**Kick-off: chain breaker for motorcycle chain**

Riders and small workshops need to open or shorten riveted drive chain without grinding every joint or visiting a dealer. We want a hand-held chain breaker that pushes one riveted pin right out of a link. Planned volume is 50,000 a year, and the factory cost should stay under €8.

**Chains.** It must take 420, 428, 520, 525 and 530 chain, sealed types included:
- 12 to 23 mm over the outer plates, which are up to 15.3 mm deep
- pitch 12.70 or 15.875 mm
- pins 3.96 to 5.34 mm in diameter
- riveted ends 4.2 to 5.5 mm across, standing up to 1.4 mm proud

The plates that stay on the motorcycle must not be bent.

**Force.** A stubborn rivet takes 8 kN. One hand must reach that with a push of no more than 200 N, even when the lubricant has dried out. The other hand, or a vice, holds the tool. At 8 kN nothing may take a lasting set.

**Carrying and storage.** The tool weighs no more than 400 g and packs into a case pocket of 150 x 105 x 25 mm without being taken apart. In the workshop it hangs on a 10 mm peg. It will live in damp garages and panniers, among chain lube and road dirt, and must not seize or rust badly.

**Service.** Whatever wears or breaks first must be replaceable by the owner, with no special tools. Anything tightened with a spanner takes a common metric size.

Materials, processes and suppliers are open. Please come back with a layout, the load cases behind it, and a plain statement of which targets are met, which need testing and where the weak spots are.

The designer's answer:

**What 8 kN and one hand ask for**

I rate the tool at 9 kN, to keep some margin over the 8 kN rivet. The pusher must pass through a 420 plate's 3.96 mm hole, so it can be no thicker than about 3.8 mm. That gives 9000 N / 11.3 mm² = 790 MPa, so it has to be a hardened piece and will be the first to wear. It must travel more than 23 mm to clear the widest link.

A lever loses at once. Getting 8 kN from 200 N needs a ratio of 40, so a 130 mm handle would have a short arm of about 3 mm and need many strokes. A screw gives the force and the travel together.

**Two screws, one inside the other**

The simplest press has one screw with a pin on its end. But a bare 3.8 mm pin 24 mm long, free at its tip, buckles at π²EI/(2L)² = 9.2 kN, which is no margin. The link would also lie loose and could tilt, bending its plates.

So a hollow clamp screw comes down on the link first, and the press screw runs inside it. The clamp screw's nose holds the upper plate and guides the pin where it meets the rivet. It also adapts to the chain: the nose closes to 10.5 mm from the anvil. At 27 mm it lets in a 23 mm link with 1.4 mm of rivet at each end.

The clamp thread is M16 x 2. Its root is about 13.5 mm, which leaves 1.8 mm of wall round the M10 inner thread. M14 would leave 0.8 mm. The lead angle of 2.5 degrees is well under the friction angle, so the clamp stays where it is set.

**Turning effort, and a bar that fits the pocket**

The press screw is M10 x 1.5. Dry, with a torque factor of 0.2, 9 kN takes 0.2 x 9000 N x 10 mm = 18 N m. That is 200 N at 90 mm from the axis. Greased, it takes about 10.5 N m, or 120 N.

A fixed crossbar reaching 95 mm each way would be 190 mm long, and the pocket is 150. A 115 mm bar that slides through the screw's head reaches 95 mm on whichever side is pushed. It packs along the handle.

The bar is 6 mm. At 200 N it sees 200 N x 84.7 mm / 21.2 mm³ = 800 MPa at the mouth of the hole. Mild steel would bend, so I use alloy rod that is sold tempered, at about 30 HRC. It begins to yield around this load. A dry 8 kN already gives 711 MPa, so the rod's yield strength must be specified with margin over that. Beyond it, a bent bar is a cheaper warning than spread jaws. It is also soft enough to pinch near its ends after fitting, which keeps it captive without extra pieces.

**A frame that resists opening**

The thrust tries to open the C between anvil and upper jaw. The throat is 12 mm from the screw axis. With 4 mm root radii that leaves 8 mm clear, and a 15.3 mm plate needs 7.65.

The bridge alone would see 9000 N x 16.5 mm / 170 mm³ in bending plus 9000 N / 130 mm² in tension, about 940 MPa. The handle's web and rims run straight into its back and share the load. I estimate 600 MPa at the jaw roots, still to be tested. 42CrMo4 at 44 HRC yields near 1270 MPa.

The anvil is 18 mm thick. On 420 chain the next riveted ends begin 10.6 mm from the axis, so they hang clear. An anvil as thick as the 22 mm upper jaw would lift them and tilt the link.

The handle is 8 mm thick, sunk to a 5 mm web. At the bridge's 16 mm it would gain about 2000 mm² x 8 mm of steel, or 125 g, and break the mass limit. A 20.5 x 13 mm slot takes the peg.

**The pin and its return**

The push pin is separate from the press screw, so the owner can replace it. It is 100Cr6, hardened and ground to 3.8 mm, in a honed 3.85 mm guide. Its head is crowned to a 60 mm radius, so the flat-ended screw pushes near the axis and passes little twist.

The nose has a recess 5.6 mm across and 1.6 mm deep for the upper rivet end, so it bears on the plate. A 420 end of 4.2 mm can lie 0.7 mm off centre there. The pin's tip tapers to 2.5 mm and finds a 3.96 mm hole from 0.73 mm. Play in the guide can take 0.04 mm, more than the 0.03 mm left, so the tip or the recess must change for 420.

The tip goes from 2 mm inside the nose to 24 mm beyond it. The stroke ends when the pin's collar meets the floor of the bore. The press screw's head is then still 2 mm clear of the hexagon, so the two screws don't lock together.

A light spring round the collar lifts the pin as the screw backs off: 8 mm outside, 0.5 mm wire, 36.5 mm free. At about 0.18 N/mm and 3 mm of preload it gives 0.5 N with the pin back.

**Making 50,000 a year under €8**

Cutting the body from 126 x 67 x 22 mm plate would start with 1.5 kg of steel for a 360 g tool. It is drop forged instead, parted on the handle's mid-plane, with 5 degrees of draft on the jaws and 7 on the handle. Only the top and the anvil are milled, from 1.5 mm of stock.

Both holes are drilled in one holding, so that they line up. The anvil hole is 7 mm: 6.5 would pass the rivet, but the stock 7 mm drill is long enough to reach through both jaws. The body is then hardened, blasted and powder coated, with its thread masked.

Both screws and the pin are cold headed, and the screws' outer threads are rolled. The clamp screw is bored at both ends while held on its rolled thread, so that guide and inner thread run true. It is made like a class 10.9 bolt and zinc plated. The press screw is C45 at 40 HRC, cross drilled before hardening, then blackened.

The spring is coiled with closed ends, stress relieved and oiled, and the bar starts as bought rod.

**Putting it together**

1. Run the greased clamp screw into the upper jaw.
2. Drop in the spring, then the pin, tip first.
3. Pass the bar through the press screw's head and pinch both ends.
4. Grease the pin's head and the inner thread, and screw the press screw in.
5. Run a full stroke and check that the pin enters the anvil hole cleanly.

**Check against the brief**

- **Chain range:** met for width, as the nose sets from 10.5 to 27 mm. Not shown for depth: the throat clears the deepest plate by 0.35 mm at the root radius, before the forging's tolerance, which has to be worked in.
- **Pin right out:** met for travel, as the tip ends 1 mm beyond a 23 mm link. Not assured on 420 until the tip or the recess is changed, as the tip can catch the edge of the plate's hole.
- **Plates not bent:** to be tested, above all on 420 and 428, which the nose centres least well.
- **8 kN with 200 N, dry:** to be tested. At a torque factor of 0.2 it takes 16 N m / 90 mm = 178 N, with the push close to the bar's end.
- **No lasting set at 8 kN:** to be tested. The tightest place is the pin's crown on the press screw, which is close to its elastic limit at 9 kN. At 8 kN the pressure is only 4% lower, so a flatter crown or a harder screw end has to be worked out.
- **Mass:** met, 360 g of 400 g.
- **Pocket:** met, 134 x 92 x 22 mm in 150 x 105 x 25 mm, with both screws run in and the bar along the handle.
- **10 mm peg:** met, 13 mm slot.
- **Spanner:** met, 19 mm.
- **Owner's repair:** met. The press screw winds out and the pin tips out. A bent bar is changed together with its press screw, since the pinches hold it there.
- **Damp:** to be tested. The pin and spring have only oil, the press screw only blackening and the body's thread only grease. Seizing in road dirt needs a trial too.
- **€8:** not costed. The forging, the headed pieces and the pinched bar serve it, but quotes for 50,000 a year must show it.

Weak spots still open:
- Against a jammed pin, 200 N on greased threads could give 15 to 18 kN, and I expect the jaws to begin to yield at 18 to 19. The pin's tip would see over 3000 MPa and could shatter, so a thrust limit must be designed in. Until then heavy rivets should be ground off first, which the brief wants to avoid.
- The pin's 2.5 mm tip carries 9000 N / 4.9 mm² = 1830 MPa, so it is a wear part.
- The spring cannot pull out a jammed pin. Winding back the clamp screw lifts it by its collar, but the link must be held down, and a piece for that is yet to be drawn.
- The 38 mm jaw gap is about 6 mm more than loading needs, and costs a little mass.

design.py (build123d, millimetres) builds the pieces and their assembly, and ends with product, the parts list, where each made piece names the folder of its shop programs. Its other words: bodies: what moves as one, the first standing still; joints: a tree, each at 0 in the pose drawn; stops: copies that meet at the end of a range; followers: pushed along until they touch; springs: their two ends; order: each copy with the way it comes from, and how far; show: about six seconds of the product at work; stands: false if it is held, hung or bolted down; set: formed after fitting; comes_out: pulls right out; yearly: how many are made in a year; spec: the ratings, loads, sizes and flows of such a product; tolerances: datums, sizes and fits that matter, by piece.

FILE: design.py
"""Chain breaker for 420 to 530 roller chain. The screws lie along Z, the handle along +X."""
from math import acos, degrees, radians, sqrt, tan

from build123d import *


# Body: origin on the screw axis, midway between the jaws; parted on Y = 0.
# It is drop forged and 44 HRC: the jaws' roots see 600 MPa at the rated thrust, and yield at twice that.
FRAME_H, JAW_GAP = 67, 38
THROAT = 12
ROOT_R = 4
BRIDGE_T, BRIDGE_BACK, BEVEL_FOOT = 16, 19, 21.5
BOSS_T, BOSS_FRONT, BOSS_NECK = 22, 12.5, 10
ANVIL_T, ANVIL_FRONT, ANVIL_NECK = 18, 10.5, 9
CHEEK_W, FRONT_W = 11.5, 9  # the flats on a jaw's sides and front
HANDLE_T, RIM_W = 8, 4.5
WEB_T = 5
WAIST_X, WAIST_W, SWEEP_R = 61, 19, 46
END_X, END_R = 101.5, 12
WEB_END, WEB_CORNER_R, WEB_FILLET, FOOT_FILLET = 81.5, 3, 1.5, 2
SLOT_X, SLOT_L, SLOT_W = 97.5, 20.5, 13
DRAFT, HANDLE_DRAFT, WEB_DRAFT = 5, 7, 20
EDGE_R, CORNER_R, HANDLE_EDGE_R = 1, 1.5, 1.2
STOCK = 1.5  # milled off the top and the anvil
RAMP_FOOT, RAMP_TOP = 7, 4  # the anvil is forged as a pad, so that its cutter runs out clear of the root
ANVIL_HOLE, ANVIL_SINK = 7, 7.4
BOSS_SINK, SINK_ANGLE = 16.5, 90  # the thread's lead-in

# Clamp screw: origin on the face of the nose
CLAMP_D, CLAMP_PITCH, CLAMP_SHANK = 16, 2, 42  # ISO 261 M16
RELIEF_D, RELIEF_L = 13.6, 3.5  # thread relief, so that the hexagon seats on the jaw
HEX_AF, HEX_H, HEX_FACE_D, HEX_CHAMFER = 18.8, 10, 18.5, 30  # 0.2 under its ISO 691 spanner of 19 mm
NOSE_D, NOSE_L, NOSE_EDGE = 12.5, 3, 0.3
# the recess takes the rivet ends of 420 to 530 chain (to 5.5 across, 1.4 proud), so that the nose grips the plate
RECESS_D, RECESS_H, RECESS_SINK, RECESS_POINT = 5.6, 1.6, 6.5, 140
GUIDE_D, FLOOR = 3.85, 6.5  # the pin's honed guide; the floor above it seats the spring and stops the pin
GUIDE_LEAD, LEAD_ANGLE = 0.4, 118
MOUTH_SINK = 12
TAP_DEPTH = 42  # three pitches and more past the press screw's tip

# Press screw: origin under the head
PRESS_D = 10  # ISO 261 M10
PRESS_PITCH, PRESS_RUNOUT, PRESS_TIP, UNDERHEAD_R = 1.5, 2.3, 0.5, 0.5
HEAD_D, HEAD_H, HEAD_EDGE_R, NECK_D = 12.5, 13, 0.8, 10.5
HEAD_GAP = 2  # the head stays clear of the hexagon at the stroke's end, so that the screws don't lock together
CROSS_D, CROSS_SINK, CROSS_Z = 6.3, 8.2, 7

# Push pin: origin under the collar
PIN_D = 3.8  # under the 3.96 pin of 420 chain
TIP_D, TIP_ANGLE = 2.5, 30  # the taper finds the plate's hole of a 420 link that lies 0.7 off centre
COLLAR_D, COLLAR_H, COLLAR_ROOT_R = 6.5, 7.5, 0.3  # pilots the spring, and ends the stroke before that is solid
PIN_HEAD_D, PIN_HEAD_H, PIN_EDGE_R = 8.2, 1.5, 0.2
CROWN_R = 60  # the crowned head takes the screw's flat end near the axis, so that little twist reaches the tip
REACH, RETRACT = 24, 2  # the tip's travel beyond the nose, through sealed 530 chain, and back inside it

# Return spring
SPRING_D, SPRING_WIRE, SPRING_COILS, SPRING_FREE = 8, 0.5, 8, 36.5

# T-bar: origin in the middle, along X
BAR_D, BAR_L, BAR_CHAMFER = 6, 115, 0.3
PINCH_L, PINCH_W, PINCH_T, PINCH_FROM_END = 8.5, 7.8, 4.2, 6.5
PINCH_ROLL = {-1: -15, 1: 45}  # each end is pinched by itself; degrees of its flats from level

CLAMP_LIFT, PRESS_LIFT, HEX_TURN = 2.5, 0.5, 27  # each screw above its stop

# Sizes that follow
SLOPE = tan(radians(DRAFT))
BEVEL = (BEVEL_FOOT - WEB_T / 2 * SLOPE, WEB_T / 2), (BRIDGE_BACK, BRIDGE_T / 2)
CLAMP_L = CLAMP_SHANK + HEX_H
CLAMP_BLANK, PRESS_BLANK = CLAMP_D - 0.65 * CLAMP_PITCH, PRESS_D - 0.65 * PRESS_PITCH  # before rolling
BORE_D = PRESS_D - PRESS_PITCH
STROKE, PIN_L, PIN_TOP = REACH + RETRACT, REACH + FLOOR, COLLAR_H + PIN_HEAD_H
TIP_L = (PIN_D - TIP_D) / 2 / tan(radians(TIP_ANGLE))
SPRING_FITTED = COLLAR_H + PRESS_LIFT
PRESS_L = CLAMP_L + HEAD_GAP - FLOOR - PIN_TOP
CROWN_H = CROWN_R - sqrt(CROWN_R**2 - (PIN_HEAD_D / 2) ** 2)
CONE_H = (HEAD_D - NECK_D) / 2
PINCH_X = BAR_L / 2 - PINCH_FROM_END - PINCH_L / 2
# the bar slides off centre until a pinch's bulge meets the mouth of the cross hole
BULGE_D = PINCH_L**2 / 2 / (PINCH_W - BAR_D) + (PINCH_W - BAR_D) / 2
BULGE_PROUD = (PINCH_W - CROSS_D) / 2
BAR_REACH = PINCH_X - sqrt(BULGE_PROUD * (BULGE_D - BULGE_PROUD)) - (HEAD_D - CROSS_SINK + CROSS_D) / 2
ANVIL_Z = (FRAME_H - JAW_GAP) / 2
NOSE_Z = FRAME_H + CLAMP_LIFT - CLAMP_SHANK
SEAT_Z = NOSE_Z + FLOOR
PIN_Z = SEAT_Z + PRESS_LIFT
HEAD_Z = NOSE_Z + CLAMP_L + HEAD_GAP + PRESS_LIFT
BAR_Z = HEAD_Z + CROSS_Z


def handle_outline(inset=0):
    """Two hollow sweeps from the bridge, straight flanks tangent to them, and a round end."""
    sweep, end = Vector(WAIST_X, WAIST_W / 2 + SWEEP_R), Vector(END_X, 0)
    span = end - sweep
    across = span.normalized().rotate(Axis.Z, -degrees(acos((SWEEP_R + END_R) / span.length)))
    sweep_r, end_r = SWEEP_R + inset, END_R - inset
    root = (WAIST_X - sweep_r, sweep.Y)
    waist, shoulder = sweep + across * sweep_r, end - across * end_r
    with BuildSketch() as outline:
        with BuildLine():
            Polyline((END_X + end_r, 0), (0, 0), (0, sweep.Y), root)
            RadiusArc(root, waist, -sweep_r)
            Line(waist, shoulder)
            RadiusArc(shoulder, (END_X + end_r, 0), end_r)
        make_face()
        mirror(about=Plane.XZ)
    return outline.sketch


def handle():
    """The flat grip, with a sunken web in each face and a hanging slot."""
    with BuildPart() as recess:
        with BuildSketch(Plane.XZ.offset(HANDLE_T / 2)) as web:
            add(handle_outline(RIM_W))
            split(bisect_by=Plane.YZ.offset(BRIDGE_BACK))
            split(bisect_by=Plane.YZ.offset(WEB_END), keep=Keep.BOTTOM)
            fillet(web.vertices().group_by(Axis.X)[-1], WEB_CORNER_R)
        extrude(amount=(WEB_T - HANDLE_T) / 2)
        draft(recess.faces().filter_by(Axis.Y, reverse=True), Plane.XZ.offset(HANDLE_T / 2), -WEB_DRAFT)
        fillet(recess.faces().sort_by(Axis.Y)[-1].edges().sort_by(Axis.X)[1:], WEB_FILLET)
    with BuildPart() as part:
        with BuildSketch(Plane.XZ):
            add(handle_outline())
            with Locations((SLOT_X, 0)):
                SlotOverall(SLOT_L, SLOT_W, mode=Mode.SUBTRACT)
        extrude(amount=HANDLE_T / 2)
        draft(part.faces().filter_by(Axis.Y, reverse=True), Plane.XZ, HANDLE_DRAFT)
        fillet(part.faces().sort_by(Axis.Y)[0].edges().filter_by(lambda e: e.center().X > THROAT), HANDLE_EDGE_R)
        # the sweeps end inside the bridge
        with Locations((BRIDGE_BACK + END_X, 0, 0)):
            Box(2 * END_X, 2 * HANDLE_T, FRAME_H - 2 * CORNER_R, mode=Mode.INTERSECT)
        add(recess, mode=Mode.SUBTRACT)
        mirror(about=Plane.XZ)
    return part.part


def frame():
    """The bridge with its two bevelled jaws. It has draft all round, and stock on the top and the anvil."""
    low = -JAW_GAP / 2
    with BuildPart() as gap:
        with BuildSketch(Plane.XZ) as throat:
            Polygon((-2 * THROAT, -low), (THROAT, -low), (THROAT, low), (RAMP_FOOT, low), (RAMP_TOP, low + STOCK),
                    (-2 * THROAT, low + STOCK), align=None)
            fillet(throat.vertices().filter_by(lambda v: v.X > 0), ROOT_R)
        extrude(amount=-BOSS_T)
        draft(gap.faces().filter_by(Axis.Y, reverse=True), Plane.ZX, -DRAFT)
    with BuildPart() as part:
        for thick, front, neck, way in ((BOSS_T, BOSS_FRONT, BOSS_NECK, 1), (ANVIL_T, ANVIL_FRONT, ANVIL_NECK, -1)):
            with BuildSketch() as section:
                Polygon((BEVEL_FOOT, 0), *BEVEL, (neck, BRIDGE_T / 2), (CHEEK_W / 2, thick / 2),
                        (-CHEEK_W / 2, thick / 2), (FRONT_W / 2 * SLOPE - front, FRONT_W / 2), (-front, 0), align=None)
                fillet(section.vertices().filter_by(lambda v: v.Y > HANDLE_T / 2 and abs(v.X - neck) > 0.1), CORNER_R)
                fillet(section.vertices().sort_by_distance((neck, BRIDGE_T / 2))[0], ROOT_R)
            extrude(amount=way * (FRAME_H / 2 + STOCK))
        add(gap, mode=Mode.SUBTRACT)
        split(bisect_by=Plane((0, 0, -FRAME_H / 2), z_dir=(0, -SLOPE, 1)))
        split(bisect_by=Plane((0, 0, FRAME_H / 2 + STOCK), z_dir=(0, -SLOPE, -1)))
        ends = part.faces().filter_by(Axis.Z, tolerance=2 * DRAFT)
        fillet(ends.edges().filter_by(lambda e: e.center().Y > 0.1), EDGE_R)
        mirror(about=Plane.XZ)
    return part.part


def forging():
    with BuildPart() as part:
        add(frame())
        add(handle())
        # fillet between web and bridge, from rim to rim
        with BuildSketch() as foot:
            toe = BEVEL_FOOT + FOOT_FILLET
            Polygon((BRIDGE_BACK, 0), (toe, 0), (toe, WEB_T / 2), *BEVEL, align=None)
            fillet(foot.vertices().sort_by_distance(BEVEL[0])[0], FOOT_FILLET)
            mirror(about=Plane.XZ)
            Rectangle(2 * WEB_END, HANDLE_T, mode=Mode.INTERSECT)
        extrude(amount=FRAME_H / 2 - 1.5 * RIM_W, both=True)
    return part.part


def make_body():
    with BuildPart() as part:
        add(forging())
        # the top and the anvil are milled flat
        split(bisect_by=Plane.XY.offset(FRAME_H / 2), keep=Keep.BOTTOM)
        with Locations((THROAT - ROOT_R, 0, -JAW_GAP / 2)):
            Box(2 * THROAT, BOSS_T, 2 * STOCK, align=(Align.MAX, Align.CENTER, Align.MIN), mode=Mode.SUBTRACT)
        with Locations((0, 0, FRAME_H / 2)):
            CounterSinkHole(CLAMP_D / 2, BOSS_SINK / 2, FRAME_H / 2, SINK_ANGLE)
        with Locations((0, 0, -JAW_GAP / 2)):
            CounterSinkHole(ANVIL_HOLE / 2, ANVIL_SINK / 2, FRAME_H / 2, SINK_ANGLE)
    return part.part


def make_clamp_screw():
    corner = HEX_AF / sqrt(3)
    rim = corner + 1
    drop = (rim - HEX_FACE_D / 2) * tan(radians(HEX_CHAMFER))
    thread_end = CLAMP_SHANK - RELIEF_L
    with BuildPart() as part:
        # hexagon, its corners chamfered on both sides
        with BuildSketch(Plane.XY.offset(CLAMP_SHANK)):
            RegularPolygon(corner, 6)
        extrude(amount=HEX_H)
        with BuildSketch(Plane.XZ):
            Polygon((0, CLAMP_SHANK), (HEX_FACE_D / 2, CLAMP_SHANK), (rim, CLAMP_SHANK + drop),
                    (rim, CLAMP_L - drop), (HEX_FACE_D / 2, CLAMP_L), (0, CLAMP_L), align=None)
        revolve(mode=Mode.INTERSECT)
        # nose, thread and relief
        with BuildSketch(Plane.XZ):
            Polygon((0, 0), (NOSE_D / 2 - NOSE_EDGE, 0), (NOSE_D / 2, NOSE_EDGE), (NOSE_D / 2, NOSE_L),
                    (CLAMP_D / 2, NOSE_L + (CLAMP_D - NOSE_D) / 2), (CLAMP_D / 2, thread_end),
                    (RELIEF_D / 2, thread_end), (RELIEF_D / 2, CLAMP_SHANK), (0, CLAMP_SHANK), align=None)
        revolve()
        # stepped bore: thread, spring room, guide, rivet recess
        with Locations((0, 0, CLAMP_L)):
            CounterSinkHole(PRESS_D / 2, MOUTH_SINK / 2, TAP_DEPTH, SINK_ANGLE)
            Hole(BORE_D / 2, CLAMP_L - FLOOR)
        with Locations((0, 0, FLOOR)):
            CounterSinkHole(GUIDE_D / 2, GUIDE_D / 2 + GUIDE_LEAD, FLOOR, LEAD_ANGLE)
        with Locations(Plane.YX):
            CounterSinkHole(RECESS_D / 2, RECESS_SINK / 2, RECESS_H, SINK_ANGLE)
        with Locations(Plane.YX.offset(-RECESS_H)):
            CounterSinkHole(GUIDE_D / 2, RECESS_D / 2, RECESS_H, RECESS_POINT)
    return part.part


def make_press_screw():
    with BuildPart() as part:
        with BuildSketch(Plane.XZ) as profile:
            Polygon((0, -PRESS_L), (PRESS_BLANK / 2 - PRESS_TIP, -PRESS_L), (PRESS_D / 2, 2 * PRESS_TIP - PRESS_L),
                    (PRESS_D / 2, -PRESS_RUNOUT), (PRESS_BLANK / 2, -PRESS_RUNOUT), (PRESS_BLANK / 2, 0),
                    (NECK_D / 2, 0), (HEAD_D / 2, CONE_H), (HEAD_D / 2, HEAD_H), (0, HEAD_H), align=None)
            fillet(profile.vertices().sort_by_distance((PRESS_BLANK / 2, 0))[0], UNDERHEAD_R)
            fillet(profile.vertices().sort_by_distance((HEAD_D / 2, HEAD_H))[0], HEAD_EDGE_R)
        revolve()
        with Locations(*[Plane((side * HEAD_D / 2, 0, CROSS_Z), z_dir=(side, 0, 0)) for side in (1, -1)]):
            CounterSinkHole(CROSS_D / 2, CROSS_SINK / 2, HEAD_D / 2, SINK_ANGLE)
    return part.part


def make_push_pin():
    with BuildPart() as part:
        with BuildSketch(Plane.XZ) as profile:
            with BuildLine():
                side = Polyline((0, PIN_TOP), (0, -PIN_L), (TIP_D / 2, -PIN_L), (PIN_D / 2, TIP_L - PIN_L), (PIN_D / 2, 0),
                                (COLLAR_D / 2, 0), (COLLAR_D / 2, COLLAR_H), (PIN_HEAD_D / 2, COLLAR_H),
                                (PIN_HEAD_D / 2, PIN_TOP - CROWN_H))
                RadiusArc(side @ 0, side @ 1, CROWN_R)
            make_face()
            fillet(profile.vertices().filter_by(lambda v: v.X > PIN_D / 2), PIN_EDGE_R)
            fillet(profile.vertices().sort_by_distance((PIN_D / 2, 0))[0], COLLAR_ROOT_R)
        revolve()
    return part.part


def make_return_spring():
    with BuildPart() as part:
        with BuildSketch():
            Circle(SPRING_D / 2)
            Circle(SPRING_D / 2 - SPRING_WIRE, mode=Mode.SUBTRACT)
        extrude(amount=SPRING_FITTED)
    return part.part


def bar_blank():
    with BuildPart() as part:
        Cylinder(BAR_D / 2, BAR_L, rotation=(0, 90, 0))
        chamfer(part.edges().filter_by(GeomType.CIRCLE), BAR_CHAMFER)
    return part.part


def make_t_bar():
    with BuildPart() as part:
        add(bar_blank())
        # each pinch: two flats, and the bulge of the metal that they push aside
        for end, roll in PINCH_ROLL.items():
            x = end * PINCH_X
            with BuildSketch():
                with BuildLine():
                    bulge = ThreePointArc((x - PINCH_L / 2, BAR_D / 2), (x, PINCH_W / 2), (x + PINCH_L / 2, BAR_D / 2))
                    Polyline(bulge @ 1, (x + PINCH_L / 2, 0), (x - PINCH_L / 2, 0), bulge @ 0)
                make_face()
            revolve(axis=Axis.X)
            with Locations(Pos(X=x) * Rot(X=roll)), Locations(*[(0, 0, side * (PINCH_T + BAR_D) / 2) for side in (1, -1)]):
                Box(PINCH_L, 2 * BAR_D, BAR_D, mode=Mode.SUBTRACT)
    return part.part


if __name__ == "__main__":
    assembly = Compound(children=[
        Location((0, 0, FRAME_H / 2)) * make_body(),  # Body-1
        Location((0, 0, NOSE_Z), HEX_TURN) * make_clamp_screw(),  # Clamp screw-1
        Location((0, 0, SEAT_Z)) * make_return_spring(),  # Return spring-1
        Location((0, 0, PIN_Z)) * make_push_pin(),  # Push pin-1
        Location((0, 0, HEAD_Z)) * make_press_screw(),  # Press screw-1
        Location((BAR_REACH, 0, BAR_Z)) * make_t_bar(),  # T-bar-1
    ])

UP, DOWN = [0, 0, 1], [0, 0, -1]
CHAIN_W, LOADING_GAP = 23, 27  # over the plates of sealed 530 chain; open to take it in
CLAMP_OUT, CLAMP_HOME = (360 * (CLAMP_LIFT - lift) / CLAMP_PITCH for lift in (CLAMP_SHANK + STROKE, 0))
CLAMP_OPEN, CLAMP_GRIP = (360 * (NOSE_Z - ANVIL_Z - gap) / CLAMP_PITCH for gap in (LOADING_GAP, CHAIN_W))
PRESS_OUT, PRESS_BACK, PRESS_HOME = (360 * (PRESS_LIFT - lift) / PRESS_PITCH for lift in (PRESS_L, STROKE, 0))
THRUST = 9000  # N, rated: about 120 N on the bar with greased threads, 200 N with dry ones

product = {
    "name": "Motorcycle chain breaker",
    "yearly": 50000,
    "pieces": {
        "Body": {"folder": "body", "material": "alloy steel 42CrMo4", "finish": "black paint",
                 "threads": [{"male": False, "d": CLAMP_D, "pitch": CLAMP_PITCH, "from": [0, 0, FRAME_H / 2], "to": [0, 0, JAW_GAP / 2]}]},
        "Clamp screw": {"folder": "clamp_screw", "material": "bolt steel 23MnB4", "finish": "#b8955a zinc steel",
                        "threads": [{"male": True, "d": CLAMP_D, "pitch": CLAMP_PITCH, "from": [0, 0, NOSE_L], "to": [0, 0, CLAMP_SHANK - RELIEF_L]},
                                    {"male": False, "d": PRESS_D, "pitch": PRESS_PITCH, "from": [0, 0, CLAMP_L], "to": [0, 0, CLAMP_L - TAP_DEPTH]}]},
        "Press screw": {"folder": "press_screw", "material": "steel C45", "finish": "blackened steel",
                        "threads": [{"male": True, "d": PRESS_D, "pitch": PRESS_PITCH, "from": [0, 0, -PRESS_L], "to": [0, 0, -PRESS_RUNOUT]}]},
        "Push pin": {"folder": "push_pin", "material": "bearing steel 100Cr6", "finish": "steel"},
        # tempered rod as sold, about 30 HRC, which can be pinched; it is the overload limit, and starts to bend beyond 200 N
        "T-bar": {"folder": "t_bar", "material": "alloy steel 42CrMo4", "finish": "zinc steel", "set": True},
        "Return spring": {"folder": "return_spring", "material": "spring steel", "finish": "steel"},
    },
    "bodies": {"frame": ["Body-1"], "clamp": ["Clamp screw-1", "Return spring-1"], "press": ["Press screw-1"],
               "pin": ["Push pin-1"], "bar": ["T-bar-1"]},
    "joints": [
        # both threads lock themselves (leads of 2.5 and 3 degrees), which keeps their settings
        # it leaves its thread 19 turns from home; the rest of the range is a lift that clears the pin's tip
        {"name": "clamp", "type": "screw", "on": "frame", "moves": "clamp", "at": [0, 0, FRAME_H], "axis": DOWN,
         "pitch": CLAMP_PITCH, "range": [CLAMP_OUT, CLAMP_HOME], "comes_out": True},
        {"name": "press", "type": "screw", "on": "clamp", "moves": "press", "at": [0, 0, HEAD_Z], "axis": DOWN,
         "pitch": PRESS_PITCH, "range": [PRESS_OUT, PRESS_HOME], "comes_out": True},
        # the range ends at the spring's free length, from where the pin can be tipped out; it may also spin
        {"name": "pin", "type": "slide", "on": "clamp", "moves": "pin", "at": [0, 0, SEAT_Z], "axis": DOWN,
         "range": [SPRING_FITTED - SPRING_FREE, PRESS_LIFT]},
        # the bar slides freely from pinch to pinch, and may also roll in its hole
        {"name": "bar", "type": "slide", "on": "press", "moves": "bar", "at": [0, 0, BAR_Z], "axis": [1, 0, 0],
         "range": [-2 * BAR_REACH, 0]},
    ],
    "followers": [{"joint": "pin", "between": ["Push pin-1", "Press screw-1"], "toward": -1}],
    # the press screw stops on the pin's crown, once the collar is down on the floor of the bore
    "stops": [{"joint": "clamp", "at": CLAMP_HOME, "between": ["Clamp screw-1", "Body-1"]},
              {"joint": "press", "at": PRESS_HOME, "between": ["Press screw-1", "Push pin-1"]},
              {"joint": "pin", "at": PRESS_LIFT, "between": ["Push pin-1", "Clamp screw-1"]},
              {"joint": "bar", "at": 0, "between": ["T-bar-1", "Press screw-1"]},
              {"joint": "bar", "at": -2 * BAR_REACH, "between": ["T-bar-1", "Press screw-1"]}],
    "springs": [{"copy": "Return spring-1", "from": ["clamp", [0, 0, SEAT_Z]], "to": ["pin", [0, 0, PIN_Z + COLLAR_H]]}],
    # both threads and the pin's head are greased; the screws are turned in along their threads
    "order": [
        {"put": ["Body-1"]},
        {"put": ["Clamp screw-1"], "from": UP, "travel": CLAMP_SHANK},
        {"put": ["Return spring-1"], "from": UP, "travel": CLAMP_L},
        {"put": ["Push pin-1"], "from": UP, "travel": CLAMP_L + STROKE},
        {"group": "spindle", "steps": [{"put": ["Press screw-1"]},
                                       {"put": ["T-bar-1"], "from": [1, 0, 0], "travel": BAR_L / 2}]},
        {"put": ["@spindle"], "from": UP, "travel": PRESS_L},
    ],
    "show": [
        {"move": {"bar": -BAR_REACH}, "seconds": 0.5},
        {"move": {"press": PRESS_BACK, "clamp": CLAMP_OPEN}, "seconds": 1.5},
        {"move": {"clamp": CLAMP_GRIP, "bar": 0}, "seconds": 1},
        {"move": {"press": PRESS_HOME}, "seconds": 3.5, "steady": True},
    ],
    "stands": False,  # held in the hand or a vice
    "tolerances": {
        "Body": {"datums": [[THROAT, 0, FRAME_H / 2], [CLAMP_D / 2, 0, (FRAME_H + JAW_GAP) / 4]],
                 "features": [{"at": [ANVIL_HOLE / 2, 0, -JAW_GAP / 2 - 2], "size": "H12", "position": 0.2}]},
        "Clamp screw": {"datums": [[NOSE_D / 2 - 1, 0, 0], [BORE_D / 2, 0, FLOOR + 2]],
                        "features": [{"at": [GUIDE_D / 2, 0, (RECESS_H + FLOOR) / 2], "size": "H8", "position": 0.05}]},
        "Push pin": {"features": [{"at": [PIN_D / 2, 0, -PIN_L / 2], "size": "h6", "ra": 0.4}]},
    },

    "spec": {
        "grams": 360,
        # the pin follows the screw past the working stroke, to the spring's free length
        "work": [{"drive": "press", "by": "hand", "out": "pin", "travel": SPRING_FREE - COLLAR_H, "newtons": THRUST}],
        # the chain spreads the thrust round the anvil hole, and the upper jaw's thread takes it back
        "loads": [{"joint": "press", "newton_metres": 18},
                  {"on": "Body-1", "newtons": THRUST, "way": DOWN, "at": [0, ANVIL_SINK / 2, ANVIL_Z]}],
    },
}
